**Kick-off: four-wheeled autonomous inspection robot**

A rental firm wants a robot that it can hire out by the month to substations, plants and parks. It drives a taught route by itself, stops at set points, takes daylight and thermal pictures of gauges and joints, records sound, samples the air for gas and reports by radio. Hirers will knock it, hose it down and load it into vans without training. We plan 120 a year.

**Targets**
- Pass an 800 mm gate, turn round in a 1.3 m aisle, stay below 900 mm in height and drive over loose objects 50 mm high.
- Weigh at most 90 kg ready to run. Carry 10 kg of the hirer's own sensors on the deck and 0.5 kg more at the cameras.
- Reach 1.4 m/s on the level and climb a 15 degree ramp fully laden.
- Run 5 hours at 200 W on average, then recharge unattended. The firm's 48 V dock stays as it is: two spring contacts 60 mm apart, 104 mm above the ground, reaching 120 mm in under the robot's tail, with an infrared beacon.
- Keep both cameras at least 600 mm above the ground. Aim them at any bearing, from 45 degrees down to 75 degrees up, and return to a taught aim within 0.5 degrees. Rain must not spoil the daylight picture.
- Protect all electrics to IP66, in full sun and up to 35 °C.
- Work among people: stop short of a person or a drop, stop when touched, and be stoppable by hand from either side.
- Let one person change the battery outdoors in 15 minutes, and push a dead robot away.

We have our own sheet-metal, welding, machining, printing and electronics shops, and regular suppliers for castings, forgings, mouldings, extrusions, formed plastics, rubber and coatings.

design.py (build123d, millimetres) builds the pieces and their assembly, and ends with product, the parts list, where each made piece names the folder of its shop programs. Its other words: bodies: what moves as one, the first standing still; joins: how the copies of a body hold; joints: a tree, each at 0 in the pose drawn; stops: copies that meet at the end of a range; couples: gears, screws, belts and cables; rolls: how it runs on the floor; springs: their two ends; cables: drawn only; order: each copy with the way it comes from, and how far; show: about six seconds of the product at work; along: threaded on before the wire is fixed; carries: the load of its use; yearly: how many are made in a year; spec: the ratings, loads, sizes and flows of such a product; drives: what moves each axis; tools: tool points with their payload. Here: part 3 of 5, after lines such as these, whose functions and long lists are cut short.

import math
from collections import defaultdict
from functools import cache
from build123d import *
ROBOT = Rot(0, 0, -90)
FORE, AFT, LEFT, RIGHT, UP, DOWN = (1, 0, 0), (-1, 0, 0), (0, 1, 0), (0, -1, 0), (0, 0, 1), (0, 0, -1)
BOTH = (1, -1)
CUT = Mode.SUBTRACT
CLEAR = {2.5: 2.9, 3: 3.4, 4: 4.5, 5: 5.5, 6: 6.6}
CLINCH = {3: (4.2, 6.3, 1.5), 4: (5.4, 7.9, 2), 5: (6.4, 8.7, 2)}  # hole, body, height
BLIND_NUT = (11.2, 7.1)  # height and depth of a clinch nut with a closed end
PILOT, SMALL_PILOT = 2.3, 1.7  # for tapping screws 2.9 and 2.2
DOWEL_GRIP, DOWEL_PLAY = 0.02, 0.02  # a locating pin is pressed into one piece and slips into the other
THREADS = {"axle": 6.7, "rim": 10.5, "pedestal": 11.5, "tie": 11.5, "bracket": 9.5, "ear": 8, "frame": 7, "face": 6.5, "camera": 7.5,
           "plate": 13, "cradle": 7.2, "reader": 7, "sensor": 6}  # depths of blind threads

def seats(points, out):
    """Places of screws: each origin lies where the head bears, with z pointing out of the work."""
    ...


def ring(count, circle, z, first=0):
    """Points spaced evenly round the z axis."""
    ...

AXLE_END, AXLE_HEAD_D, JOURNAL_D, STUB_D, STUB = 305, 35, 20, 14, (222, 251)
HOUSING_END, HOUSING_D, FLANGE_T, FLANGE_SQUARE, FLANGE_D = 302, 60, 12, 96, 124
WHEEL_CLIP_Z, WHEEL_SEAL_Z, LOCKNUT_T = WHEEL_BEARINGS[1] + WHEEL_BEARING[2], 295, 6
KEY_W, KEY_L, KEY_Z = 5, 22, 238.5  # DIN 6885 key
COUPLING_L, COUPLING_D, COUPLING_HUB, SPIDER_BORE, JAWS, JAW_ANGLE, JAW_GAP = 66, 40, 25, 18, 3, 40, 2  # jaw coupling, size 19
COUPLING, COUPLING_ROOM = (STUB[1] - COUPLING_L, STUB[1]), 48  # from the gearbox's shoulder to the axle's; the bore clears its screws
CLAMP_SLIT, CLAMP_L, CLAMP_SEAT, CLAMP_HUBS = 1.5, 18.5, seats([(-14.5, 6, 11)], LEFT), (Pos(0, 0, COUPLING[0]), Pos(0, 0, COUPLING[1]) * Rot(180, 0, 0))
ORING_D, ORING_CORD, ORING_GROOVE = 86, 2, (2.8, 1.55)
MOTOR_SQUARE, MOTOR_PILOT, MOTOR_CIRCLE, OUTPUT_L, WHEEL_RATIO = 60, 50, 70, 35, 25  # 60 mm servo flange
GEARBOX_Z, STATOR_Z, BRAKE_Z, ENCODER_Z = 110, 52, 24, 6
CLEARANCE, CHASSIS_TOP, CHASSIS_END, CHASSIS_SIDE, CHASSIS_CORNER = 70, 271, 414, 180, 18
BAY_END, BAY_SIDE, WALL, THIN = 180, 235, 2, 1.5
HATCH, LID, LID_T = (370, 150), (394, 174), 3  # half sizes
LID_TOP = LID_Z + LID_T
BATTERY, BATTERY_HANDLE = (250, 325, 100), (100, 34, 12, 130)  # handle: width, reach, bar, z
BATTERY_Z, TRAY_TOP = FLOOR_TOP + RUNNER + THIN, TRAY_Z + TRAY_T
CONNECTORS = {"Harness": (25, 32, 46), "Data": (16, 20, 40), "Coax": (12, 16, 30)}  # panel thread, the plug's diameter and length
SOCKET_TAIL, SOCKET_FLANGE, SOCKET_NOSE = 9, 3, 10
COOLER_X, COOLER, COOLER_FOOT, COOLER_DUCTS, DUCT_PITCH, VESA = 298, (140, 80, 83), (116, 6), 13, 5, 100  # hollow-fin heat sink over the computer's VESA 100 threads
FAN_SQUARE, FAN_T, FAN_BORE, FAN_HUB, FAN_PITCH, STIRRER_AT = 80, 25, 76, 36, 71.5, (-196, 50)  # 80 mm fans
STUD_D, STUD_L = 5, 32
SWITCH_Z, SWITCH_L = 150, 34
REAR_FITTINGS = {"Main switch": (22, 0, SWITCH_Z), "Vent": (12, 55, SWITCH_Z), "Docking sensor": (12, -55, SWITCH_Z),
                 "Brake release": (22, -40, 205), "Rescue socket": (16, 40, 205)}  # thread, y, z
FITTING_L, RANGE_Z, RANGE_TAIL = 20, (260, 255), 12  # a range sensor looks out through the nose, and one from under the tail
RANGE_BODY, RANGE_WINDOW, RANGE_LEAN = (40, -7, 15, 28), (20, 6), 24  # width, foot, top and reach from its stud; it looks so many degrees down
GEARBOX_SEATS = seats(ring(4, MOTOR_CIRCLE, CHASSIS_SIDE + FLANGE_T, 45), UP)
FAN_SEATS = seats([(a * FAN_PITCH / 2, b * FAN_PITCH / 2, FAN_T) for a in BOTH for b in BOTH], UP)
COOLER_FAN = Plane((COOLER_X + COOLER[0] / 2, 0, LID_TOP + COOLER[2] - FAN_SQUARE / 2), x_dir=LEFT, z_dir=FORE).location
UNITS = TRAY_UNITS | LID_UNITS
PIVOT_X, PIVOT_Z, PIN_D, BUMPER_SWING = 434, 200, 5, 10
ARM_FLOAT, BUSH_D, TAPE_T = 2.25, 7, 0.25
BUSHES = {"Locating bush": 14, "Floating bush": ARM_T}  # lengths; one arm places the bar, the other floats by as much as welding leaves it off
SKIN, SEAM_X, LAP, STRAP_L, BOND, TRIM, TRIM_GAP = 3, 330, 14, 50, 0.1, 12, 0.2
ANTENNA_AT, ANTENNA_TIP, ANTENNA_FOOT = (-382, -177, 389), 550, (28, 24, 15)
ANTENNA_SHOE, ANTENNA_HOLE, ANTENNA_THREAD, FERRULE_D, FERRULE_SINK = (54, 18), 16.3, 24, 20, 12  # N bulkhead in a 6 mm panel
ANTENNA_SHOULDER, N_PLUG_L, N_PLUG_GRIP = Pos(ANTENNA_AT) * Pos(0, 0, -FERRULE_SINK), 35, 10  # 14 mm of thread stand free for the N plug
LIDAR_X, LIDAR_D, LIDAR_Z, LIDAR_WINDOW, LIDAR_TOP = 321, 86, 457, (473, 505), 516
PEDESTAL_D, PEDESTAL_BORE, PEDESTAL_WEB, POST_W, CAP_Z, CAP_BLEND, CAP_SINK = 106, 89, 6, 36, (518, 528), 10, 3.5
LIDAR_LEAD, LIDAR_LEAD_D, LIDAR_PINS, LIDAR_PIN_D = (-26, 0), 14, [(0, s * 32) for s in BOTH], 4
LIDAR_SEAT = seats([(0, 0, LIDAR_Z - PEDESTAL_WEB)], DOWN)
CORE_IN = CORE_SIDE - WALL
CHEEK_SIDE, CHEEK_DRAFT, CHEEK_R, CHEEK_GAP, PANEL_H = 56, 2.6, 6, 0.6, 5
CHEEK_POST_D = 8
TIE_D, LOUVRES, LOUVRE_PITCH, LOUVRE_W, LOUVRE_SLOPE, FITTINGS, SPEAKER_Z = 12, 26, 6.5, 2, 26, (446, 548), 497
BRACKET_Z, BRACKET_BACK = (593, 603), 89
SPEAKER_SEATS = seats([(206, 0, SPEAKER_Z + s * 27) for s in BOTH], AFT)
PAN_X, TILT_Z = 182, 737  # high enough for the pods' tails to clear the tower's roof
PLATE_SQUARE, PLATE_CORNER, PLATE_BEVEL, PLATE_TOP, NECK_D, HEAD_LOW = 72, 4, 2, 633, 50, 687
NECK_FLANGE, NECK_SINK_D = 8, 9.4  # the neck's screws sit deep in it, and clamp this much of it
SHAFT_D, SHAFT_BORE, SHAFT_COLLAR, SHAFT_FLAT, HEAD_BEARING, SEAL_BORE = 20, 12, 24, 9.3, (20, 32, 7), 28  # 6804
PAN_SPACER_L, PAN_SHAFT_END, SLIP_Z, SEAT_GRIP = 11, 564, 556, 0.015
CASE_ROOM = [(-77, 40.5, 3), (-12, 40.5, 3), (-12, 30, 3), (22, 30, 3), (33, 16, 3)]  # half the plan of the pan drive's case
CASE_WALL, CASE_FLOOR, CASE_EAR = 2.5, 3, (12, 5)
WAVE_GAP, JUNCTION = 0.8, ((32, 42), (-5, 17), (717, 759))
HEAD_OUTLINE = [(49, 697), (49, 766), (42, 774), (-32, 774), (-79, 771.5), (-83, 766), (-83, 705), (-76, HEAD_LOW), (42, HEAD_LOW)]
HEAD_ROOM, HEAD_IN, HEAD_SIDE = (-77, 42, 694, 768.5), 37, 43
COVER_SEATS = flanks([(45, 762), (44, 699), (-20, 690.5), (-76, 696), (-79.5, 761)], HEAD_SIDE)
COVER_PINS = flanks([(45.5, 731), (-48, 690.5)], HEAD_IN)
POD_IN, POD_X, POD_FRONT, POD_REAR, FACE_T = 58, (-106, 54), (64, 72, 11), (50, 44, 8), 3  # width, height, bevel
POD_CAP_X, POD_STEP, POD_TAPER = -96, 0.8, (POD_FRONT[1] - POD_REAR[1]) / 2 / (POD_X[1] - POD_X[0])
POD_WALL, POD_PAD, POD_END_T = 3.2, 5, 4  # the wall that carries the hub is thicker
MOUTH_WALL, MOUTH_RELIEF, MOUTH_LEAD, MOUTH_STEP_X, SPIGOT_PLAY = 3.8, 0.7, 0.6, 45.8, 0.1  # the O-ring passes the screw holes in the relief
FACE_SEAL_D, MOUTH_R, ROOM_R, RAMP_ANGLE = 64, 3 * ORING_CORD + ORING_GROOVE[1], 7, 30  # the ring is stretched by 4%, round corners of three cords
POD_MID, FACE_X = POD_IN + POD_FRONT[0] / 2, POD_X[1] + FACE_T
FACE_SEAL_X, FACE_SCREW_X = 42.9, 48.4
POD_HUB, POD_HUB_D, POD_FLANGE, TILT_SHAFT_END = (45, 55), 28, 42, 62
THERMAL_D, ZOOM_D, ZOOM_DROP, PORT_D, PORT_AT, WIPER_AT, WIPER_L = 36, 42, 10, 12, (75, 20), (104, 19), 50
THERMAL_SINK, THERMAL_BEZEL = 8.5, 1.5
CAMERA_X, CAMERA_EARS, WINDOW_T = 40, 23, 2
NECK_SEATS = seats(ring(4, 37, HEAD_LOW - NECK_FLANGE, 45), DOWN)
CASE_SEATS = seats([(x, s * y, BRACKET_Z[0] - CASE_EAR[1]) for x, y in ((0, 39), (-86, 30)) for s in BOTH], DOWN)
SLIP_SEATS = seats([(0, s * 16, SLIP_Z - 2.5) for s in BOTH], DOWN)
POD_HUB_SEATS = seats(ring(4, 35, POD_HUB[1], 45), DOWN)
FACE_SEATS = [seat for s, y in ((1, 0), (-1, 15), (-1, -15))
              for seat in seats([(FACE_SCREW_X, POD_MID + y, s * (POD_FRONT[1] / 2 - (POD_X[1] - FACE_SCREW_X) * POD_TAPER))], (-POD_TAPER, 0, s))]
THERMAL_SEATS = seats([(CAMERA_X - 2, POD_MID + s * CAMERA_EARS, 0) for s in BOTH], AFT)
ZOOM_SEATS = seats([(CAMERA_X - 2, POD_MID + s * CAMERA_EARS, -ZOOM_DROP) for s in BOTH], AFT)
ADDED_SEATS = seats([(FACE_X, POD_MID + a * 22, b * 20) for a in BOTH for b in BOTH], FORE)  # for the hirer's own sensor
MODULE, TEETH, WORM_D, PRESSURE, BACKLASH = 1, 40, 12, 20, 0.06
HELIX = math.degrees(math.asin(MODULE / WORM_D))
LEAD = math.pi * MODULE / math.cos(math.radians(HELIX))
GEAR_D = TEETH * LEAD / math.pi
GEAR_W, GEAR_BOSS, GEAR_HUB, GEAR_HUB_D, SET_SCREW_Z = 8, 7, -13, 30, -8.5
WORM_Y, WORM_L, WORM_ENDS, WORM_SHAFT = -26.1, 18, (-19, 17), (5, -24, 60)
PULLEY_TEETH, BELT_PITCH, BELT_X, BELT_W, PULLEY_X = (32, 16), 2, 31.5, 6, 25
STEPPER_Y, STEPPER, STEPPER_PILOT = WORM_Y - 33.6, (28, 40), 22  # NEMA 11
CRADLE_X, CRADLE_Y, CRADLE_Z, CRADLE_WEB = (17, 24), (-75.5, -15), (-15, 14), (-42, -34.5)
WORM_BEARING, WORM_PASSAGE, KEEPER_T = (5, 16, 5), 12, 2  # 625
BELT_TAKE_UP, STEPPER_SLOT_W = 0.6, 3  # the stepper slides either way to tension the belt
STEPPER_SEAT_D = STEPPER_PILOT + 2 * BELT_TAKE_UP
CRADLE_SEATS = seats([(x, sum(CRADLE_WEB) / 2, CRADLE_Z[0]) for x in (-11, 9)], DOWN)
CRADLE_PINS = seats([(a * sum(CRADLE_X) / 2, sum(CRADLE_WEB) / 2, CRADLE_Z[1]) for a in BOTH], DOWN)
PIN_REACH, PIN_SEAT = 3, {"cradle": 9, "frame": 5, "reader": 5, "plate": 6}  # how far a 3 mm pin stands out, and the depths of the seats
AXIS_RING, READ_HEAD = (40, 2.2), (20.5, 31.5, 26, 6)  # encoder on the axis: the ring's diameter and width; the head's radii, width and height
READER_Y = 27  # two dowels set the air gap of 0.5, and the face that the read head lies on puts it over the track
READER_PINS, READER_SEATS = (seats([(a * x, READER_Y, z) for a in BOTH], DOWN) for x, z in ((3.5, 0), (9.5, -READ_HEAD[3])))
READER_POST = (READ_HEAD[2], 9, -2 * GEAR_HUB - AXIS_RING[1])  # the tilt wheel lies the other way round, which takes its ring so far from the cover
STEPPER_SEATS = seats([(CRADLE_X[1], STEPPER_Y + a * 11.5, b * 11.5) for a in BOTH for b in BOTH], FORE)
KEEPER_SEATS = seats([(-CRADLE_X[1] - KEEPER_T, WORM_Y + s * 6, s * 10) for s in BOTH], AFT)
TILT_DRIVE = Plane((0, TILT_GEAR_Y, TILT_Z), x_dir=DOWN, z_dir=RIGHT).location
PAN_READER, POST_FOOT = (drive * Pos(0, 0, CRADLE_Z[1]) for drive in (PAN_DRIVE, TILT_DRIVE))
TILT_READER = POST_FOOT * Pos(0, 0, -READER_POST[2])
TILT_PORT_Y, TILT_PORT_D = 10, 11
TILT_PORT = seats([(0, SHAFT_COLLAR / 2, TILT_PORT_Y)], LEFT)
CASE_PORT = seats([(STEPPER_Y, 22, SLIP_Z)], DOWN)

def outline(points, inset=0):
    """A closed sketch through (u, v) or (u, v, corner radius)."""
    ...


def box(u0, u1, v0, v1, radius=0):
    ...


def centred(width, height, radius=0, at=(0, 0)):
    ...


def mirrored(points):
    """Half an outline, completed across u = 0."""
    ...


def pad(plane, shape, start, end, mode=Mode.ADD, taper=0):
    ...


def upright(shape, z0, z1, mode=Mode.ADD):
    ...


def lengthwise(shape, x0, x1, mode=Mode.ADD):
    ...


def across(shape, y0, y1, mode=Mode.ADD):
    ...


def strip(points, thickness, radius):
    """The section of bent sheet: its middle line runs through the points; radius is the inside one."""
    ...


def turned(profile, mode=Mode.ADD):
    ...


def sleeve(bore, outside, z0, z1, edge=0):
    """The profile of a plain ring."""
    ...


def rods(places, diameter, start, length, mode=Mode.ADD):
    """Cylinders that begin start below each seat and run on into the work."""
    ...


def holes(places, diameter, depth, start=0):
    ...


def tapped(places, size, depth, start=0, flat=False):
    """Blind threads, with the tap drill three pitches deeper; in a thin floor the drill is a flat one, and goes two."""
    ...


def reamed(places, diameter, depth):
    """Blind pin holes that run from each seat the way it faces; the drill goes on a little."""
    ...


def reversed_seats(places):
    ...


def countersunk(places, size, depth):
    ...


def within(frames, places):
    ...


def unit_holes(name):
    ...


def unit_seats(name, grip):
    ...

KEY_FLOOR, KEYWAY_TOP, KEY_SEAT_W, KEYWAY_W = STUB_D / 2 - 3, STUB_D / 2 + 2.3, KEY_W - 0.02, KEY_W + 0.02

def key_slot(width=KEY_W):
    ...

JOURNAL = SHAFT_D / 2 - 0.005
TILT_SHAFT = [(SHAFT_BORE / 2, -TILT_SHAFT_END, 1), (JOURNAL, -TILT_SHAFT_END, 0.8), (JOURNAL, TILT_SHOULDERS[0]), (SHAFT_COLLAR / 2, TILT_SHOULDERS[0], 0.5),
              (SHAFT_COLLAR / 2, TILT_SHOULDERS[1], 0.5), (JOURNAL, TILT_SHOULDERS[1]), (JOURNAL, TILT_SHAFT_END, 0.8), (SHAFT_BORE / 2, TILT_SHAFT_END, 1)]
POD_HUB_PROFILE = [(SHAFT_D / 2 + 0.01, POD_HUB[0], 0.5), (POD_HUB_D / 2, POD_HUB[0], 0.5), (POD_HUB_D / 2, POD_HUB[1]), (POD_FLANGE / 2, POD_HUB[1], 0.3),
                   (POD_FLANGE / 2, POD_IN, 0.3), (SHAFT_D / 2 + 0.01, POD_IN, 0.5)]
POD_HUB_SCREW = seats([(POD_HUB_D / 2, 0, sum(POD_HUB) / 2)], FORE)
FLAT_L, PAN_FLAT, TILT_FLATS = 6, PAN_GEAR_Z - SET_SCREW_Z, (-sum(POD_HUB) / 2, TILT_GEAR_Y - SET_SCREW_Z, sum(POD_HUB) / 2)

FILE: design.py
def make_tilt_shaft():
    with BuildPart() as part:
        turned(TILT_SHAFT)
        for z in TILT_FLATS:
            upright(box(SHAFT_FLAT, JOURNAL + 0.1, -8, 8), z - FLAT_L / 2, z + FLAT_L / 2, CUT)
        holes(TILT_PORT, TILT_PORT_D, SHAFT_COLLAR / 2)
    return part.part


def head_outline():
    return [(*p, 3) for p in HEAD_OUTLINE]


def head_room():
    x0, x1, z0, z1 = HEAD_ROOM
    return [(x0, z0, 14), (x1, z0, 8), (x1, z1, 8), (x0, z1, 6.5)]


def make_head_frame():
    with BuildPart() as part:
        across(head_outline(), -HEAD_IN, HEAD_IN)
        across(head_room(), -HEAD_IN, HEAD_IN, CUT)
        tapped(COVER_SEATS[1] + COVER_SEATS[-1], 3, THREADS["frame"], HEAD_SIDE - HEAD_IN)
        holes(seats([(0, 0, HEAD_LOW)], DOWN), SHAFT_D, HEAD_ROOM[2] - HEAD_LOW)
        holes(NECK_SEATS, 4, HEAD_ROOM[2] - HEAD_LOW + NECK_FLANGE + 1)
        reamed(reversed_seats(COVER_PINS[1] + COVER_PINS[-1]), 3 - DOWEL_GRIP, PIN_SEAT["frame"])
    return part.part


COVER_BOSS_D, COVER_EDGE = 37, 0.4


def head_cover(side):
    axis = seats([(0, side * HEAD_SIDE, TILT_Z)], (0, side, 0))
    plate = HEAD_SIDE - HEAD_IN
    with BuildPart() as part:
        across(head_outline(), *sorted((side * HEAD_IN, side * HEAD_SIDE)))
        rods(axis, COVER_BOSS_D, plate, HEAD_BEARING[2])
        holes(axis, SEAL_BORE, plate)
        holes(axis, HEAD_BEARING[1] - SEAT_GRIP, HEAD_BEARING[2], plate)
        inside, *_, outside = part.faces().sort_by(Axis.Y)[::side]
        chamfer([*outside.edges(), *inside.inner_wires()[0].edges()], COVER_EDGE)
        holes(COVER_SEATS[side], CLEAR[3], plate)
        reamed(COVER_PINS[side], 3 + DOWEL_PLAY, PIN_REACH + 0.5)
        if side < 0:
            holes(within([TILT_DRIVE], CRADLE_SEATS), 4, 40)
            holes(within([TILT_READER], READER_SEATS), 3, 40)
            reamed(reversed_seats(within([TILT_DRIVE], CRADLE_PINS) + within([POST_FOOT], READER_PINS)), 3 + DOWEL_PLAY, PIN_REACH + 0.5)
    return part.part


def make_head_cover_left():
    return head_cover(1)


def make_head_cover_right():
    return head_cover(-1)


def post_outline():
    return centred(*READER_POST[:2], 1, (0, READER_Y))


def make_reader_post():
    """It is pinned to the cover that locates the tilt shaft, and carries the read head past the worm wheel."""
    height = READER_POST[2]
    with BuildPart() as part:
        upright(post_outline(), -height, 0)
        holes(READER_SEATS, CLEAR[3], height, READ_HEAD[3] - height)
        holes(reversed_seats(READER_PINS), 3 - DOWEL_GRIP, height)
    return part.part


def make_gear_case():
    """It shuts the pan drive in with its grease, and carries the slip ring."""
    room, top = [*CASE_ROOM, *((x, -y, r) for x, y, r in reversed(CASE_ROOM))], BRACKET_Z[0]
    with BuildPart() as part:
        upright(outline(room, -CASE_WALL), SLIP_Z, top)
        for seat in CASE_SEATS:
            ear = seat.position
            reach = (CASE_EAR[0], CASE_EAR[0] + 6, 3, (ear.X, ear.Y - math.copysign(3, ear.Y))) if ear.X == 0 else (CASE_EAR[0] + 6, CASE_EAR[0], 3, (ear.X + 3, ear.Y))
            upright(centred(*reach), ear.Z, top)
        upright(room, SLIP_Z + CASE_FLOOR, top, CUT)
        rods(SLIP_SEATS, 8, 2.5, 9.5)
        holes(SLIP_SEATS, PILOT, 8, 2.5)
        holes(seats([(0, 0, SLIP_Z)], DOWN), SHAFT_BORE + 1, CASE_FLOOR)
        holes(CASE_PORT, TILT_PORT_D, CASE_FLOOR)
        holes(CASE_SEATS, CLEAR[4], CASE_EAR[1])
    return part.part


PUNCH_WAY = 3.4  # the pins are driven through the cradle once its worm is in mesh


def cradle_outline():
    (inner, outer), (back, front) = CRADLE_X, CRADLE_Y
    return [(outer, back, 1), (outer, front, 1), (inner, front, 1), (inner, CRADLE_WEB[1], 3.2), (-inner, CRADLE_WEB[1], 3.2), (-inner, front, 1),
            (-outer, front, 1), (-outer, CRADLE_WEB[0], 1), (inner, CRADLE_WEB[0], 3.2), (inner, back, 1)]


def make_worm_cradle():
    inner, outer = CRADLE_X
    axis = seats([(-outer, WORM_Y, 0)], AFT)
    with BuildPart() as part:
        upright(cradle_outline(), *CRADLE_Z)
        holes(axis, WORM_BEARING[1] - SEAT_GRIP, outer + inner + WORM_BEARING[2])
        holes(axis, WORM_PASSAGE, 2 * outer)
        holes(seats([(outer, STEPPER_Y, 0)], FORE), STEPPER_SEAT_D, outer - inner)
        with BuildSketch(Plane.YZ.offset(inner)):
            with Locations([(seat.position.Y, seat.position.Z) for seat in STEPPER_SEATS]):
                SlotCenterToCenter(2 * BELT_TAKE_UP, STEPPER_SLOT_W)
        extrude(amount=outer - inner, mode=CUT)
        holes(KEEPER_SEATS, 3, outer - inner + 3, KEEPER_T)
        holes(CRADLE_SEATS, CLEAR[4], CRADLE_Z[1] - CRADLE_Z[0])
        holes(reversed_seats(CRADLE_PINS), 3 - DOWEL_GRIP, PIN_SEAT["cradle"])
        holes(reversed_seats(CRADLE_PINS), PUNCH_WAY, CRADLE_Z[1] - CRADLE_Z[0], PIN_SEAT["cradle"])
    return part.part


def make_bearing_keeper():
    with BuildPart() as part:
        lengthwise(centred(22, 28, 3, (WORM_Y, 0)), -CRADLE_X[1] - KEEPER_T, -CRADLE_X[1])
        holes(seats([(-CRADLE_X[1], WORM_Y, 0)], FORE), WORM_PASSAGE, KEEPER_T)
        holes(KEEPER_SEATS, CLEAR[3], KEEPER_T)
    return part.part


WORM_TIP, WORM_ROOT = WORM_D / 2 + MODULE, WORM_D / 2 - 1.25 * MODULE
WORM = [(WORM_SHAFT[0] / 2 + 0.015, WORM_ENDS[0]), (4, WORM_ENDS[0]), (4, -WORM_L / 2), (WORM_TIP, -WORM_L / 2),
        (WORM_TIP, WORM_L / 2), (4, WORM_L / 2), (4, WORM_ENDS[1], 0.3), (WORM_SHAFT[0] / 2 + 0.015, WORM_ENDS[1])]
WORM_GAP = LEAD / 2 + 0.02 - 2.5 * MODULE * math.tan(math.radians(PRESSURE))  # at the root

def make_worm():
    """One right-hand start; a gap lies on +x at z = 0."""
    flare, turns = (WORM_TIP + 0.2 - WORM_ROOT) * math.tan(math.radians(PRESSURE)), 4
    gap = [(WORM_ROOT, -WORM_GAP / 2), (WORM_TIP + 0.2, -WORM_GAP / 2 - flare), (WORM_TIP + 0.2, WORM_GAP / 2 + flare), (WORM_ROOT, WORM_GAP / 2)]
    with BuildPart() as groove:
        with BuildLine():
            Helix(LEAD, LEAD, WORM_D / 2)
        sweep(Plane.XZ * outline(gap), is_frenet=True)
    with BuildPart() as part:
        turned(WORM)
        for k in range(-turns, turns):
            with Locations((0, 0, k * LEAD)):
                add(groove.part, mode=CUT)
    return part.part


GEAR_TIP, GEAR_SCREW = GEAR_D / 2 + MODULE, seats([(0, GEAR_HUB_D / 2, SET_SCREW_Z)], LEFT)
GEAR = [(SHAFT_D / 2 + 0.005, GEAR_HUB, 0.5), (GEAR_HUB_D / 2, GEAR_HUB, 0.5), (GEAR_HUB_D / 2, -GEAR_W / 2), (GEAR_TIP, -GEAR_W / 2), (GEAR_TIP, GEAR_W / 2),
        (11.8, GEAR_W / 2), (11.8, GEAR_BOSS, 0.3), (SHAFT_D / 2 + 0.005, GEAR_BOSS, 0.3)]


def make_worm_wheel():
    """Right-hand teeth; one lies on +x at z = 0. They are hobbed without a throat, and run in with the hardened worm until they bed"""
    pitch_r, root = GEAR_D / 2, GEAR_D / 2 - 1.25 * MODULE
    base = pitch_r * math.cos(math.radians(PRESSURE))
    involute = lambda r: math.tan(math.acos(min(base / r, 1))) - math.acos(min(base / r, 1))
    half = lambda r: (LEAD / 2 - BACKLASH) / GEAR_D + involute(pitch_r) - involute(r)
    twist = GEAR_W * math.tan(math.radians(HELIX)) / pitch_r
    at = lambda k, r, s: (r * math.cos(a := 2 * math.pi * k / TEETH + s * half(r) - twist / 2), r * math.sin(a))
    with BuildSketch(Plane.XY.offset(-GEAR_W / 2)) as teeth:
        with BuildLine():
            for k in range(TEETH):
                ThreePointArc(*(at(k, r, -1) for r in (root, pitch_r, GEAR_TIP)))
                Line(at(k, GEAR_TIP, -1), at(k, GEAR_TIP, 1))
                ThreePointArc(*(at(k, r, 1) for r in (GEAR_TIP, pitch_r, root)))
                Line(at(k, root, 1), at(k + 1, root, -1))
        make_face()
    with BuildPart() as part:
        add(Solid.extrude_linear_with_rotation(teeth.sketch.face(), (0, 0, 0), (0, 0, GEAR_W), math.degrees(twist)))
        turned([(min(r, root - 1), *rest) for r, *rest in GEAR])
        holes(seats([(0, 0, GEAR_BOSS)], UP), 2 * GEAR[0][0], GEAR_BOSS - GEAR_HUB)
        holes(GEAR_SCREW, 4, GEAR_HUB_D / 2)
    return part.part


def make_pod_hub():
    with BuildPart() as part:
        turned(POD_HUB_PROFILE)
        holes(POD_HUB_SEATS, CLEAR[3], POD_IN - POD_HUB[1])
        holes(POD_HUB_SCREW, 4, POD_HUB_D / 2)
    return part.part


def pod_corners(x, inset=0, pad=0, radius=3):
    """The pod's octagon at x, with z from the tilt axis; pad sets its inner side further in."""
    share = (x - POD_X[0]) / (POD_X[1] - POD_X[0])
    width, height, bevel = (rear + (front - rear) * share for rear, front in zip(POD_REAR, POD_FRONT))
    y0, y1, z, bevel = POD_IN + inset + pad, POD_IN + width - inset, height / 2 - inset, bevel - (2 - math.sqrt(2)) * inset
    upper = [(y1, z - bevel), (y1 - bevel, z), (y0 + bevel, z), (y0, z - bevel)]
    return [(u, v, radius) for u, v in (*upper, *((u, -v) for u, v in reversed(upper)))]


def pod_section(x, *sizes):
    return Plane.YZ.offset(x) * outline(pod_corners(x, *sizes))


def pod_mouth(inset=0):
    """The machined bore that the face's O-ring seals in, or an outline so far inside it."""
    return outline(pod_corners(POD_X[1], MOUTH_WALL + inset, radius=MOUTH_R - inset))


def pod_body(stock=0):
    """The outside, with the step of the end cap; as cast, it has stock on its mouth."""
    rear, front = POD_X[0], POD_X[1] + stock
    return loft([pod_section(rear, POD_STEP + 3), pod_section(rear + POD_END_T, POD_STEP), pod_section(POD_CAP_X, POD_STEP),
                 pod_section(POD_CAP_X + POD_STEP), pod_section(front)], ruled=True, mode=Mode.PRIVATE)


def pod_room(front):
    floor = POD_X[0] + POD_END_T
    return loft([pod_section(x, POD_WALL + bevel, POD_PAD - POD_WALL, ROOM_R) for x, bevel in ((floor, 1), (floor + 1, 0), (front, 0))], ruled=True, mode=Mode.PRIVATE)


MOUTH_FLOOR, RAMP_SLOPE = CAMERA_X - 0.5, math.tan(math.radians(RAMP_ANGLE))
MOUTH_RAMPS = [(POD_X[1], -MOUTH_RELIEF, MOUTH_LEAD), (MOUTH_STEP_X, 0, MOUTH_RELIEF)]  # where each lead-in begins, the inset of its bore, and its width
POD_HUB_PLACE = Plane((0, 0, 0), x_dir=FORE, z_dir=LEFT).location


def make_pod():
    """Cast in aluminium, so that it sheds the camera's heat. Drawn on the left; turned over, it is the right one."""
    axis = seats([(0, POD_IN, 0)], RIGHT)
    with BuildPart() as part:
        add(pod_body())
        add(pod_room(POD_X[1]), mode=CUT)
        lengthwise(pod_mouth(), MOUTH_FLOOR, POD_X[1], CUT)
        lengthwise(pod_mouth(-MOUTH_RELIEF), MOUTH_STEP_X, POD_X[1], CUT)
        for x, inset, width in MOUTH_RAMPS:
            loft([Plane.YZ.offset(x) * pod_mouth(inset - width), Plane.YZ.offset(x - width / RAMP_SLOPE) * pod_mouth(inset)], ruled=True, mode=CUT)
        holes(axis, SHAFT_D + 0.3, POD_PAD)
        holes(axis, SHAFT_D + 2 * ORING_GROOVE[1], ORING_GROOVE[0])  # for an O-ring on the shaft
        holes(within([POD_HUB_PLACE], POD_HUB_SEATS), 3, POD_PAD, POD_IN - POD_HUB[1])
        countersunk(FACE_SEATS, 3, POD_WALL)
    return part.part


SPIGOTS = [(SPIGOT_PLAY, CAMERA_X), (SPIGOT_PLAY - MOUTH_RELIEF, MOUTH_STEP_X + 0.2)]  # inset from the mouth, and where each step begins
FACE_THREAD_START = 2.5


def pod_face(window, diameter, camera_seats):
    """The block that closes a pod, with a stepped spigot and its O-ring groove; the camera lies flat on its back."""
    lens = seats([(FACE_X, *window)], FORE)
    lengthwise(pod_corners(POD_X[1]), POD_X[1], FACE_X)
    for inset, x in SPIGOTS:
        lengthwise(pod_mouth(inset), x, POD_X[1])
    lengthwise(pod_mouth(-1) - pod_mouth(ORING_GROOVE[1]), FACE_SEAL_X - ORING_GROOVE[0] / 2, FACE_SEAL_X + ORING_GROOVE[0] / 2, CUT)
    tapped(FACE_SEATS, 3, THREADS["face"], FACE_THREAD_START)
    tapped(camera_seats, 3, THREADS["camera"], 2)
    holes(lens, diameter - 4, FACE_X - CAMERA_X)
    return lens


def make_thermal_face():
    """Drawn on the left like the pod."""
    with BuildPart() as part:
        lens = pod_face((POD_MID, 0), THERMAL_D, THERMAL_SEATS)
        holes(lens, THERMAL_D + 0.3, THERMAL_SINK)
        chamfer(part.faces().sort_by(Axis.X)[-1].inner_wires()[0].edges(), THERMAL_BEZEL)
        tapped(ADDED_SEATS, 4, THREADS["sensor"])
    return part.part


WIPER_MOTOR = (12, 22)
WIPER_SEAT = seats([(FACE_X, *WIPER_AT)], FORE)
PORT_SEAT = seats([(FACE_X, *PORT_AT)], FORE)


def make_daylight_face():
    with BuildPart() as part:
        lens = pod_face((POD_MID, -ZOOM_DROP), ZOOM_D, ZOOM_SEATS)
        holes(lens, ZOOM_D + 0.3, WINDOW_T)
        holes(PORT_SEAT, PORT_D + 0.2, 20)
        holes(WIPER_SEAT, 4, FACE_T)
        holes(WIPER_SEAT, WIPER_MOTOR[0] + 0.2, 20, FACE_T)
    return part.part


WIPER_OFFSET, BLADE_T, BLADE_L, BLADE_PRESS, LEAF_PRESS = 8, 3, 37, 0.2, 0.3
BLADE_X = FACE_X - BLADE_PRESS  # the leaf springs back by this and by LEAF_PRESS, and presses the blade on with 1 N at its middle
BLADE_Y, BLADE_Z = WIPER_AT[0] + WIPER_OFFSET, WIPER_AT[1] - WIPER_L + 1 + BLADE_L / 2
LEAF_X, LEAF_T, LEAF_W, HOLDER_W, ROCKER_X, RIVET_D = 65.3, 0.5, 6, 4, 62.3, 1.6
WIPER_X, FORK_W = (FACE_X + 1, LEAF_X + 2 * LEAF_T), HOLDER_W + 0.5 + 2 * LEAF_T
LEAF_SEAT = seats([(LEAF_X + LEAF_T, BLADE_Y, WIPER_AT[1])], FORE)
ROCKER_SEAT = seats([(ROCKER_X, BLADE_Y + FORK_W / 2, BLADE_Z)], LEFT)


def make_wiper_hub():
    y, z = WIPER_AT
    with BuildPart() as part:
        rods(WIPER_SEAT, PORT_D, FACE_X - WIPER_X[1], WIPER_X[1] - WIPER_X[0])
        lengthwise(box(y, BLADE_Y + LEAF_W / 2 + 1.5, z - 4, z + 4, 1), *WIPER_X)
        lengthwise(centred(LEAF_W + 0.3, PORT_D, 0, (BLADE_Y, z)), LEAF_X, WIPER_X[1], CUT)
        lengthwise(wiper_shaft(BOND / 2), FACE_X, WIPER_X[1] - 1.5, CUT)
        holes(LEAF_SEAT, SMALL_PILOT, 10)
    return part.part


def make_wiper_arm():
    """A leaf spring that bears on the crown of the blade's holder, and guides it in a fork."""
    top, neck, ear, x = WIPER_AT[1] + 4, FORK_W / 2 - 2 * LEAF_T, (FORK_W - LEAF_T) / 2, LEAF_X + LEAF_T / 2
    half = [(LEAF_W / 2, top, 1), (LEAF_W / 2, BLADE_Z + 7), (neck, BLADE_Z + 4), (neck, BLADE_Z - 2.5)]
    with BuildPart() as part:
        lengthwise([(BLADE_Y + u, *rest) for u, *rest in mirrored(half)], LEAF_X, LEAF_X + LEAF_T)
        upright(strip([(ROCKER_X - 2.5, BLADE_Y + ear), (x, BLADE_Y + ear), (x, BLADE_Y - ear), (ROCKER_X - 2.5, BLADE_Y - ear)], LEAF_T, LEAF_T), BLADE_Z - 2.5, BLADE_Z + 2.5)
        holes(ROCKER_SEAT, RIVET_D + 0.1, FORK_W)
        holes(LEAF_SEAT, 2.4, LEAF_T)
    return part.part


def make_blade_holder():
    """It rocks on its crown, so that the blade lies on the window from end to end; the rivet keeps it in the fork, and leaves it free toward the glass."""
    foot, crown_r = BLADE_X + BLADE_T, 2
    back = [(foot, BLADE_L / 2), (foot + 2.2, BLADE_L / 2), (LEAF_X - 0.7, 3)]
    with BuildSketch() as slot:
        with Locations((ROCKER_X + LEAF_PRESS, BLADE_Z)):
            SlotCenterToCenter(2 * LEAF_PRESS, RIVET_D + 0.3)
    with BuildPart() as part:
        across([(x, BLADE_Z + s * z) for s in BOTH for x, z in back[::s]], BLADE_Y - HOLDER_W / 2, BLADE_Y + HOLDER_W / 2)
        rods(seats([(LEAF_X + LEAF_PRESS - crown_r, BLADE_Y + HOLDER_W / 2, BLADE_Z)], LEFT), 2 * crown_r, 0, HOLDER_W)
        across(slot.sketch, BLADE_Y - HOLDER_W / 2, BLADE_Y + HOLDER_W / 2, CUT)
    return part.part


def wiper_shaft(gap=0):
    """3 mm, with a flat."""
    with BuildSketch() as sketch:
        with Locations(WIPER_AT):
            Circle(1.5 + gap)
            with Locations((0, 2 + gap)):
                Rectangle(4, 2, mode=CUT)
    return sketch.sketch


def make_wiper_blade():
    with BuildPart() as part:
        lengthwise(centred(BLADE_T, BLADE_L, 0, (BLADE_Y, BLADE_Z)), BLADE_X, BLADE_X + BLADE_T)
    return part.part


# ---- Bought parts
FASTENERS = {"Cap screw": "ISO4762", "Button screw": "ISO7380", "Countersunk screw": "ISO10642", "Set screw": "ISO4026", "Tapping screw": "TAPPING",
             "Clinch nut": "CLINCH", "Standoff": "STANDOFF", "Insert": "INSERT", "Washer": "ISO7089", "Rivet": "RIVET", "Dowel": "ISO2338"}
CAP_HEADS = {2.5: 4.5, 3: 5.5, 4: 7, 5: 8.5, 6: 10}
BUTTON_HEADS = {3: 5.7, 4: 7.6, 5: 9.5, 6: 10.5}


def hexagon(flats, z0, z1, mode=Mode.ADD):
    upright([p[:2] for p in ring(6, flats / math.cos(math.pi / 6), 0)], z0, z1, mode)


@cache
def fastener(name):
    kind, _, size = name.rpartition(" ")
    d, length = [*map(float, size.lstrip("M").split("x")), 0][:2]
    shank = [(0, -length), (d / 2, -length, 0.12 * d), (d / 2, 0)]
    with BuildPart() as part:
        if kind == "Cap screw":
            turned([*shank, (CAP_HEADS[d] / 2, 0), (CAP_HEADS[d] / 2, d, 0.09 * d), (0, d)])
            hexagon(0.8 * d, 0.45 * d, d, CUT)
        elif kind == "Button screw":
            r, h = BUTTON_HEADS[d] / 2, 0.55 * d
            turned([*shank, (r, 0), (r, 0.15 * h), (0.9 * r, 0.4 * h), (0.42 * r, h), (0, h)])
            hexagon(0.62 * d, 0.2 * h, h, CUT)
        elif kind == "Countersunk screw":
            turned([*shank[:2], (d / 2, -0.62 * d), (1.12 * d, 0), (0, 0)])
            hexagon(0.62 * d, -0.4 * d, 0, CUT)
        elif kind == "Set screw":
            turned([*shank, (0, 0)])
            hexagon(d / 2, -0.45 * d, 0, CUT)
        elif kind == "Tapping screw":
            turned([(0, -length), (0.1 * d, -length), (d / 2, 0.8 * d - length), (d / 2, 0), (0.95 * d, 0), (0.95 * d, 0.48 * d), (0.62 * d, 0.83 * d), (0, 0.83 * d)])
            for turn in (centred(d, 0.2 * d), centred(0.2 * d, d)):
                upright(turn, 0.4 * d, d, CUT)
        elif kind == "Clinch nut":
            hole, body, high = CLINCH[d]
            turned([(d / 2, -0.9), (hole / 2, -0.9), (hole / 2, 0), (body / 2, 0), (body / 2, high), (d / 2, high)])
        elif kind == "Standoff":
            turned(sleeve(d, CLINCH[d][0], 0, length))
        elif kind == "Insert":
            turned(sleeve(d, d + 1, -length, 0))
        elif kind == "Washer":
            turned(sleeve(d + 0.3, 2 * d, 0, d / 5))
        elif kind == "Rivet":
            dome = [(0, 0.6 * d), (0.5 * d, 0.45 * d), (0.875 * d, 0), (d / 2, 0)]
            turned([*dome, *((r, -length - z) for r, z in reversed(dome))])
        else:
            turned(sleeve(0, d, 0, length, 0.12 * d))
    return part.part


def make_flange_screw(length):
    """M3, ISO 7380-2."""
    with BuildPart() as part:
        add(fastener(f"Button screw M3x{length}"))
        turned(sleeve(3, 6.9, 0, 0.7))
    return part.part


def make_round(*profiles):
    with BuildPart() as part:
        for profile in profiles:
            turned(profile)
    return part.part


def make_bearing(size, outer):
    bore, outside, width = size
    split_d = bore + 0.32 * (outside - bore)
    return make_round(sleeve(split_d + 0.6, outside, 0, width, 0.3) if outer else sleeve(bore, split_d, 0, width, 0.3))


def make_lip_seal(bore, outside, width):
    """It has a dust lip outside the main one. Lips and rim are drawn as fitted, without their 0.3 of squeeze"""
    inner, outer = bore / 2, outside / 2
    return make_round([(outer, 0, 0.3), (outer, width), (inner, width), (inner + 0.8, width - 0.8), (inner, width / 3), (inner + 1.2, width / 4), (inner + 1.8, width - 1.2), (outer - 1.2, width - 1.2), (outer - 1.2, 0)])


def make_circlip(bore, outside, thickness):
    with BuildPart() as part:
        turned(sleeve(bore, outside, 0, thickness))
        upright(box(0, outside, -2, 2), 0, thickness, CUT)
    return part.part


def make_o_ring(bore):
    with BuildPart() as part:
        Torus((bore + ORING_CORD) / 2, ORING_CORD / 2)
    return part.part


def make_face_seal():
    """An O-ring, as it lies stretched round a pod's spigot."""
    path = (Plane.YZ.offset(FACE_SEAL_X) * pod_mouth(ORING_GROOVE[1] - ORING_CORD / 2)).face().outer_wire()
    with BuildPart() as part:
        with BuildSketch(Plane(path @ 0, z_dir=path % 0)):
            Circle(ORING_CORD / 2)
        sweep(path=path)
    return part.part


def make_locknut():
    with BuildPart() as part:
        turned([(10, 0), (16, 0), (16, 4.5), (13.5, LOCKNUT_T), (10, LOCKNUT_T)])
        with PolarLocations(16, 4):
            Box(4, 4, 14, mode=CUT)
    return part.part


def make_bush(name):
    return make_round(sleeve(PIN_D + 0.06, BUSH_D, 0, BUSHES[name]))


def make_key():
    with BuildPart() as part:
        lengthwise(key_slot(), KEY_FLOOR, KEY_FLOOR + KEY_W)
    return part.part


def motor_block(z0, z1, bore, plug=False):
    upright(centred(MOTOR_SQUARE, MOTOR_SQUARE, 7), z0, z1)
    turned(sleeve(0, bore, z0, z1), CUT)
    if plug:
        holes(seats([(0, MOTOR_SQUARE / 2, (z0 + z1) / 2)], LEFT), 12, 4)  # socket


def sectors(count, angle, first, z0, z1, mode=Mode.ADD):
    """The jaws of a coupling, or the room for them."""
    with BuildPart() as jaw:
        revolve(Plane.XZ * outline(sleeve(SPIDER_BORE + 4, COUPLING_D, z0, z1)), Axis.Z, angle)
    with PolarLocations(0, count, first - angle / 2):
        add(jaw.part, mode=mode)


CLAMP_GRIP = CLAMP_SEAT[0].position.Y + CLAMP_SLIT / 2


def make_coupling_hub():
    """Slit along and across; its screw clamps it on the shaft, and the key only backs the clamp up."""
    with BuildPart() as part:
        turned(sleeve(STUB_D, COUPLING_D, 0, COUPLING_HUB))
        upright(box(-COUPLING_D, 0, -CLAMP_SLIT / 2, CLAMP_SLIT / 2), 0, CLAMP_L, CUT)
        upright(box(-COUPLING_D, 0, -COUPLING_D, COUPLING_D), CLAMP_L, CLAMP_L + CLAMP_SLIT, CUT)
        holes(CLAMP_SEAT, CAP_HEADS[6] + 0.5, COUPLING_D, -COUPLING_D)
        holes(CLAMP_SEAT, CLEAR[6], CLAMP_GRIP - CLAMP_SLIT)
        holes(CLAMP_SEAT, 6, COUPLING_D)
        upright(box(0, KEYWAY_TOP, -KEYWAY_W / 2, KEYWAY_W / 2), 0, COUPLING_HUB, CUT)
        sectors(JAWS, JAW_ANGLE, 90 / JAWS, COUPLING_HUB, COUPLING[1] - COUPLING[0] - COUPLING_HUB - JAW_GAP)
    return part.part


def make_coupling_spider():
    low, high = COUPLING[0] + COUPLING_HUB, COUPLING[1] - COUPLING_HUB
    with BuildPart() as part:
        turned(sleeve(SPIDER_BORE, COUPLING_D - 1, low, high))
        sectors(2 * JAWS, JAW_ANGLE, 90 / JAWS, low, high, CUT)
    return part.part


def make_gearbox():
    with BuildPart() as part:
        motor_block(CHASSIS_SIDE - 16, CHASSIS_SIDE, 17.1)
        motor_block(GEARBOX_Z, GEARBOX_Z + 12, 8.1)
        turned(sleeve(46, MOTOR_SQUARE - 2, GEARBOX_Z + 12, CHASSIS_SIDE - 16))
        turned(sleeve(17.1, MOTOR_PILOT - 0.02, CHASSIS_SIDE, CHASSIS_SIDE + 3))
        holes(GEARBOX_SEATS, 5, 10, FLANGE_T)
    return part.part


def make_gearbox_output():
    low, high, tip = GEARBOX_Z + 12.2, CHASSIS_SIDE - 16.2, CHASSIS_SIDE + OUTPUT_L
    with BuildPart() as part:
        turned([(0, low + 21), (4.5, low + 21), (4.5, low), (22, low), (22, high), (8.5, high), (8.5, COUPLING[0]), (STUB_D / 2 - 0.01, COUPLING[0]),
                (STUB_D / 2 - 0.01, tip, 0.8), (0, tip)])
        upright(box(0, KEY_FLOOR + KEY_W, -KEY_W / 2, KEY_W / 2), COUPLING[0] + 1, COUPLING[0] + COUPLING_HUB - 0.5)
    return part.part


def make_wheel_stator():
    with BuildPart() as part:
        motor_block(STATOR_Z, GEARBOX_Z, 8.1, True)
        turned(sleeve(0, 31, STATOR_Z + 7, GEARBOX_Z - 7), CUT)
    return part.part


def make_wheel_rotor():
    return make_round(sleeve(0, 8, ENCODER_Z + 6, GEARBOX_Z + 32), sleeve(0, 30, STATOR_Z + 7.2, GEARBOX_Z - 7.2))


def make_wheel_brake():
    with BuildPart() as part:
        motor_block(BRAKE_Z, STATOR_Z, 8.1, True)
    return part.part


def make_wheel_encoder():
    with BuildPart() as part:
        motor_block(ENCODER_Z, BRAKE_Z, 8.1, True)
        turned(sleeve(0, 12, ENCODER_Z, ENCODER_Z + 3))
    return part.part


BATTERY_POSTS = [(x, BATTERY[1] / 2 + 10, 178) for x in (-48, -24, 0, 24, 48)]


def make_battery():
    (width, reach, bar, z), end = BATTERY_HANDLE, BATTERY[1] / 2
    with BuildPart() as part:
        upright(centred(*BATTERY[:2], 6), BATTERY_Z, BATTERY_Z + BATTERY[2])
        rods(seats(BATTERY_POSTS, LEFT), 16, 0, 10)
        upright(strip(mirrored([(width / 2, end), (width / 2, end + reach)]), bar, bar / 2), z - bar / 2, z + bar / 2)
    return part.part


LEDGE, PLUG_H, PLUG_PITCH, PLUG_ROWS, ROW_PITCH = 18, 8, 10, {"Safety relay": 2}, 12


def unit_plugs(name):
    length, width, _ = UNITS[name][1]
    count = int(width / PLUG_PITCH) - 1
    return [(7 + row * ROW_PITCH - length / 2, (k - (count - 1) / 2) * PLUG_PITCH, LEDGE + PLUG_H) for row in range(PLUG_ROWS.get(name, 1)) for k in range(count)]


def make_unit(name):
    """A cased unit with a row of sockets on a ledge; the drivers have fins."""
    length, width, height = UNITS[name][1]
    with BuildPart() as part:
        upright(centred(length, width, 3), 0, LEDGE)
        upright(box(unit_plugs(name)[-1][0] + 11, length / 2, -width / 2, width / 2, 3), LEDGE, height)
        if name == "Servo driver":
            with Locations((9, 0, height)), GridLocations(0, 9, 1, int(width / 9) - 1):
                Box(length - 18, 5, 16, mode=CUT)
        with Locations(unit_plugs(name)):
            Box(9, 8, PLUG_H, align=(Align.CENTER, Align.CENTER, Align.MAX))
        holes(seats([(*p, 0) for p in unit_holes(name)], DOWN), 4, 7)
    return part.part


def make_heat_sink():
    """It stands on the lid, in the deck frame; air comes up behind the nose, and leaves by the frame's windows and the louvres."""
    (length, width, height), (foot_w, foot_t) = COOLER, COOLER_FOOT
    with BuildPart() as part:
        upright(centred(length, foot_w, 0, (COOLER_X, 0)), LID_TOP, LID_TOP + foot_t)
        upright(centred(length, width, 0, (COOLER_X, 0)), LID_TOP, LID_TOP + height)
        with Locations((COOLER_X, 0, LID_TOP + foot_t)), GridLocations(0, DUCT_PITCH, 1, COOLER_DUCTS):
            Box(length, DUCT_PITCH - 1, height - foot_t - 3, align=(Align.CENTER, Align.CENTER, Align.MIN), mode=CUT)
        holes(unit_seats("Computer", LID_T + foot_t), CLEAR[4], foot_t)
        holes(within([COOLER_FAN], FAN_SEATS), 4, 12, FAN_T)
    return part.part


def make_fan():
    """Its impeller is drawn as one with frame and guard"""
    with BuildPart() as part:
        upright(centred(FAN_SQUARE, FAN_SQUARE, 4), 0, FAN_T)
        turned(sleeve(FAN_HUB, FAN_BORE, 0, FAN_T), CUT)
        for bar in (centred(FAN_SQUARE, 3), centred(3, FAN_SQUARE)):
            upright(bar, FAN_T - 2, FAN_T)
        for bore in range(FAN_HUB + 8, FAN_BORE - 8, 10):
            turned(sleeve(bore, bore + 3, FAN_T - 2, FAN_T))
        with Locations((0, 0, 11)), PolarLocations(26, 7):
            Box(20, 20, 1.2, rotation=(45, 0, 0))
        holes(FAN_SEATS, CLEAR[4], FAN_T)
    return part.part


def make_blind_nut(size):
    (hole, body, high), (top, floor) = CLINCH[size], BLIND_NUT
    return make_round([(size / 2, -0.9), (hole / 2, -0.9), (hole / 2, 0), (body / 2, 0), (body / 2, high), (body / 2 - 0.4, high), (body / 2 - 0.4, top, 0.8),
                       (0, top), (0, floor), (size / 2, floor)])


NUT_T = 4


def make_panel_nut(size, flats):
    with BuildPart() as part:
        hexagon(flats, 0, NUT_T)
        turned(sleeve(0, size, 0, NUT_T), CUT)
    return part.part


def make_probe():
    return make_round(sleeve(0, 8, -14, 0), sleeve(0, 11, 0, 4), sleeve(0, 9, 4, 11, 1))


def make_socket(kind):
    """A bulkhead socket with an O-ring under its flange, and a threaded nose for the plug's ring."""
    size, outside, _ = CONNECTORS[kind]
    return make_round(sleeve(0, size, -SOCKET_TAIL, 0), sleeve(0, outside, 0, SOCKET_FLANGE), sleeve(0, size - 2, SOCKET_FLANGE, SOCKET_FLANGE + SOCKET_NOSE))


def make_plug(kind):
    size, outside, length = CONNECTORS[kind]
    low, nose = SOCKET_FLANGE + 1, SOCKET_FLANGE + SOCKET_NOSE
    return make_round([(size / 2 - 1, low, 0.5), (outside / 2, low, 0.5), (outside / 2, low + 16, 1), (size / 2, low + 16), (size / 2, length, 2), (0, length), (0, nose), (size / 2 - 1, nose)])


def make_fitting(name, outside, height):
    return make_round(sleeve(0, REAR_FITTINGS[name][0], -FITTING_L, 0), sleeve(0, outside, 0, height, 1))


def make_range_sensor():
    """Its window stands close behind the slot in the nose, and looks under the bar at the ground ahead."""
    (width, foot, top, reach), lean = RANGE_BODY, math.radians(RANGE_LEAN)
    face = Plane((0, top, reach), x_dir=(1, 0, 0), z_dir=(0, -math.sin(lean), math.cos(lean)))
    with BuildPart() as part:
        lengthwise([(foot, 0), (top, 0), (top, reach), (foot, reach - (top - foot) * math.tan(lean))], -width / 2, width / 2)
        pad(face, centred(*RANGE_WINDOW, 2, (0, -2 - RANGE_WINDOW[1] / 2)), -0.3, 0, CUT)
        turned(sleeve(0, 8, -RANGE_TAIL, 0))
    return part.part


LUG_T, LUG_L = 1, 18


def make_ring_lug():
    with BuildPart() as part:
        turned(sleeve(STUD_D + 0.3, 2 * STUD_D, 0, LUG_T))
        upright(box(-3, 3, -LUG_L, -STUD_D + 1.5), 0, LUG_T)
        rods(seats([(0, -LUG_L, 3)], RIGHT), 6, 0, 9)
    return part.part


def make_cheek_post():
    return make_round(sleeve(3, CLINCH[3][0], 0, WALL), sleeve(3, CHEEK_POST_D, WALL, CHEEK_SIDE - SKIN - CORE_IN))


def make_read_head():
    inner, outer, width, height = READ_HEAD
    with BuildPart() as part:
        upright(box(-width / 2, width / 2, inner, outer, 1), -height, 0)
        holes(reversed_seats(READER_PINS), 3 + DOWEL_PLAY, height)
        holes(READER_SEATS, CLEAR[3], height)
    return part.part


JUNCTION_PLUGS = [(sum(JUNCTION[0]) / 2, JUNCTION[1][1], JUNCTION[2][1] - 4 - 6.5 * k) for k in range(6)]


def make_head_junction():
    """Its sockets face the open side of the head."""
    (x0, x1), (y0, y1), (z0, z1) = JUNCTION
    with BuildPart() as part:
        across(box(x0, x1, z0, z1), y0, y1 - 4)
        with Locations(JUNCTION_PLUGS):
            Box(8, 4, 4.5, align=(Align.CENTER, Align.MAX, Align.CENTER))
    return part.part


def make_main_switch():
    with BuildPart() as part:
        turned([(0, -SWITCH_L), (11, -SWITCH_L), (11, 0), (18, 0), (18, 6, 1), (0, 6)])
        upright(centred(34, 9, 3), 6, 16)
    return part.part


def make_stop_button():
    return make_round([(0, -32), (11, -32), (11, 0), (21.5, 0), (21.5, 3), (18, 7), (16.3, 7), (16.3, 2), (0, 2)])


def make_stop_cap():
    return make_round([(0, 2), (16, 2), (16, 12, 2), (8, 13), (0, 13)])


def make_antenna():
    tip, ferrule, r = ANTENNA_TIP - ANTENNA_SHOULDER.position.Z, FERRULE_SINK + 16, FERRULE_D / 2
    return make_round([(0, -ANTENNA_THREAD), (8, -ANTENNA_THREAD), (8, 0), (r, 0), (r, ferrule, 1), (8, ferrule), (8, tip - 22), (r, tip - 22, 1), (r, tip, 1), (0, tip)])


def make_antenna_plug():
    """Type N; z runs from the end of the jack toward the lead."""
    end = N_PLUG_L - N_PLUG_GRIP
    return make_round([(8, -N_PLUG_GRIP), (10, -N_PLUG_GRIP, 0.5), (10, 8, 0.5), (6.5, 8), (6.5, 15, 1), (3, 15), (3, end), (0, end), (0, 0), (8, 0)])


def make_lidar_base():
    with BuildPart() as part:
        turned(sleeve(0, LIDAR_D, LIDAR_Z, LIDAR_WINDOW[0]))
        rods(seats([(*p, LIDAR_Z) for p in LIDAR_PINS], UP), LIDAR_PIN_D, 0, 4)
        rods(seats([(*LIDAR_LEAD, LIDAR_Z)], UP), 12, 0, 10)
        holes(LIDAR_SEAT, 6, 9, PEDESTAL_WEB)
    return part.part


def make_speaker():
    x = SPEAKER_SEATS[0].position.X
    with BuildPart() as part:
        lengthwise(centred(44, 64, 10, (0, SPEAKER_Z)), x, x + 2)
        rods(seats([(x + 5, 0, SPEAKER_Z)], FORE), 42, 0, 9)
        rods(seats([(x, 0, SPEAKER_Z)], FORE), 26, 0, 18)
        holes(SPEAKER_SEATS, CLEAR[3], 2)
    return part.part


def make_slip_ring():
    with BuildPart() as part:
        turned([(0, SLIP_Z - 28), (11, SLIP_Z - 28), (11, SLIP_Z - 2.5), (20, SLIP_Z - 2.5), (20, SLIP_Z), (4.05, SLIP_Z), (4.05, SLIP_Z - 20), (0, SLIP_Z - 20)])
        holes(SLIP_SEATS, CLEAR[3], 3)
    return part.part


def make_slip_rotor():
    return make_round(sleeve(0, 8, SLIP_Z - 19.8, PAN_SHAFT_END), sleeve(0, SHAFT_BORE - 0.1, PAN_SHAFT_END, PAN_SHAFT_END + 14))


STEPPER_AXIS = Plane((0, STEPPER_Y, 0), x_dir=LEFT, z_dir=FORE).location
WORM_AXIS = Plane((0, WORM_Y, 0), x_dir=LEFT, z_dir=FORE).location
STEPPER_BACK, ENCODER_T = CRADLE_X[0] - STEPPER[1], 7


def make_stepper():
    with BuildPart() as part:
        upright(centred(STEPPER[0], STEPPER[0], 2), STEPPER_BACK, CRADLE_X[0])
        turned(sleeve(0, STEPPER_PILOT, CRADLE_X[0], CRADLE_X[0] + 2))
        turned(sleeve(0, 15, STEPPER_BACK + 6, CRADLE_X[0] - 6), CUT)
        turned(sleeve(0, 5.1, STEPPER_BACK, CRADLE_X[1]), CUT)
        holes(within([STEPPER_AXIS.inverse()], STEPPER_SEATS), 2.5, 4.5, CRADLE_X[1] - CRADLE_X[0])
    return part.part


def make_stepper_rotor():
    return make_round(sleeve(0, 5, STEPPER_BACK + 0.5, BELT_X + BELT_W + 1), sleeve(0, 14.6, STEPPER_BACK + 6.2, CRADLE_X[0] - 6.2))

def make_stepper_encoder():
    with BuildPart() as part:
        upright(centred(STEPPER[0], STEPPER[0], 2), STEPPER_BACK - ENCODER_T, STEPPER_BACK)
    return part.part


PULLEY_R = [teeth * BELT_PITCH / math.pi / 2 - 0.25 for teeth in PULLEY_TEETH]
PULLEY_HUB_R, PULLEY_SCREW_X = 6.5, PULLEY_X + 2.8


def make_pulley(radius):
    near, far = BELT_X - 0.3, BELT_X + BELT_W + 0.3
    with BuildPart() as part:
        turned([(2.505, PULLEY_X), (PULLEY_HUB_R, PULLEY_X), (PULLEY_HUB_R, near - 0.7), (radius + 1.7, near - 0.7), (radius + 1.7, near), (radius, near),
                (radius, far), (radius + 1.7, far), (radius + 1.7, far + 0.7), (2.505, far + 0.7)])
        holes(seats([(0, PULLEY_HUB_R, PULLEY_SCREW_X)], LEFT), 3, PULLEY_HUB_R)
    return part.part


def make_belt():
    with BuildPart() as part:
        for grow, mode in ((1.2, Mode.ADD), (0, CUT)):
            big, small, span = PULLEY_R[0] + grow, PULLEY_R[1] + grow, WORM_Y - STEPPER_Y
            sin = (big - small) / span
            touch = lambda y, r, s: (y - r * sin, s * r * math.sqrt(1 - sin * sin))
            with BuildSketch(Plane.YZ.offset(BELT_X)):
                with BuildLine():
                    ThreePointArc(touch(WORM_Y, big, 1), (WORM_Y + big, 0), touch(WORM_Y, big, -1))
                    ThreePointArc(touch(STEPPER_Y, small, 1), (STEPPER_Y - small, 0), touch(STEPPER_Y, small, -1))
                    for s in BOTH:
                        Line(touch(WORM_Y, big, s), touch(STEPPER_Y, small, s))
                make_face()
            extrude(amount=BELT_W, dir=FORE, mode=mode)
    return part.part


CAMERA_BACK = -24


def camera(centre, ears, barrel):
    lens = seats([(CAMERA_X, *centre)], FORE)
    lengthwise(centred(32, 32, 4, (POD_MID - 1, centre[1] / 3)), CAMERA_BACK, CAMERA_X - 14)
    rods(lens, barrel, -7, 21)
    a, b = (seat.position for seat in ears)
    lengthwise(centred(abs(a.Y - b.Y) + 7, 20, 3, centre), CAMERA_X - 2, CAMERA_X)
    holes(ears, CLEAR[3], 2)


def make_thermal_camera():
    with BuildPart() as part:
        camera((POD_MID, 0), THERMAL_SEATS, 30)
    return part.part


def make_zoom_camera():
    with BuildPart() as part:
        camera((POD_MID, -ZOOM_DROP), ZOOM_SEATS, 32)
    return part.part


def make_wiper_motor():
    with BuildPart() as part:
        rods(WIPER_SEAT, WIPER_MOTOR[0], FACE_T, WIPER_MOTOR[1])
        holes(WIPER_SEAT, 3.1, FACE_T + 8)
        holes(WIPER_SEAT, 8.2, 3.4, FACE_T + 5.8)
    return part.part


def make_wiper_shaft():
    with BuildPart() as part:
        rods(WIPER_SEAT, 3, 0, FACE_T + 8)
        rods(WIPER_SEAT, 8, FACE_T + 6, 3)
        lengthwise(wiper_shaft(), FACE_X, WIPER_X[1] - 1.5)
    return part.part


# ---- Fitting: every copy with its place, its body, its joins and its step in the order of assembly
# Machine screws go in with medium thread locker, which also seals the threads that enter the chassis or the head
places, bodies, joins = defaultdict(list), defaultdict(list, chassis=[]), []


def spot(frame, point=(0, 0, 0)):
    return [round(v, 3) for v in (ROBOT * frame * Pos(*point)).position]


def heading(frame, way=UP):
    turn = ROBOT * frame
    return [round(v, 5) for v in ((turn * Pos(*way)).position - turn.position).normalized()]


class Bench:
    """A sub-assembly that is built aside, in its own frame."""
    groups = defaultdict(int)

    def __init__(self, frame=Location(), body="chassis"):
        self.frame, self.body, self.steps = frame, body, []

    def copy(self, piece, place=Location(), body=None):
        places[piece].append(ROBOT * self.frame * place)
        name = f"{piece}-{len(places[piece])}"
        bodies[body or self.body].append(name)
        return name

    def step(self, names, way=UP, travel=60, **more):
        self.steps.append({"put": names, **(more or ({"from": heading(self.frame, way), "travel": travel} if self.steps else {}))})

    def put(self, piece, place=Location(), way=UP, travel=60, body=None, **held):
        name = self.copy(piece, place, body)
        self.step([name], way, travel)
        joins.extend([name, other, kind] for kind, others in held.items() for other in ([others] if isinstance(others, str) else others))
        return name

    def screw(self, piece, where, body=None, travel=None, hatch=False, **held):
        """Fasteners, each from the side that its seat faces; inside the chassis they first come down through the hatch."""
        ways, names = defaultdict(list), []
        for seat in where:
            names.append(self.copy(piece, seat, body))
            ways[tuple(heading(self.frame * seat))].append(names[-1])
        length = float(piece.rpartition("x")[2]) if piece.rpartition("x")[2][0].isdigit() else 6
        for way, same in ways.items():
            move = {"path": [[v * 100 for v in way], [0, 0, 200]]} if hatch else {"from": list(way), "travel": travel or length + 4}
            self.steps.append({"put": same, **move})
        joins.extend([name, other, kind] for kind, other in held.items() for name in names)
        return names

    def clinch(self, size, where, depth, sheet, kind="Clinch nut"):
        """The press makes the sheet flow into an undercut of the nut's shank, which is drawn plain"""
        nuts = self.screw(f"{kind} M{size}", [seat * Pos(0, 0, -depth) * Rot(180, 0, 0) for seat in where], press=sheet)
        if kind == "Blind nut":
            joins.extend([nut, sheet, "glue"] for nut in nuts)  # a fillet of sealant, since a clinch alone isn't watertight

    def panel_part(self, piece, nut, place, panel, hatch=False):
        name = self.screw(piece, [place], travel=45)[0]
        self.screw(nut, [place * Pos(0, 0, -panel) * Rot(180, 0, 0)], travel=40, hatch=hatch)
        return name

    def bearing(self, piece, place, way, travel, turning, pressed_into=None):
        outer, inner = self.copy(piece + " outer", place), self.copy(piece + " inner", place, turning)
        self.step([outer, inner], way, travel)
        if pressed_into:
            joins.append([outer, pressed_into, "press"])
        return inner

    def take(self, name, other, way=UP, travel=100):
        Bench.groups[name] += 1
        name = f"{name} {Bench.groups[name]}"
        self.steps.append({"group": name, "steps": other.steps})
        self.steps.append({"put": ["@" + name], **({"from": heading(self.frame, way), "travel": travel} if len(self.steps) > 1 else {})})


def lift(z):
    return Pos(0, 0, z)
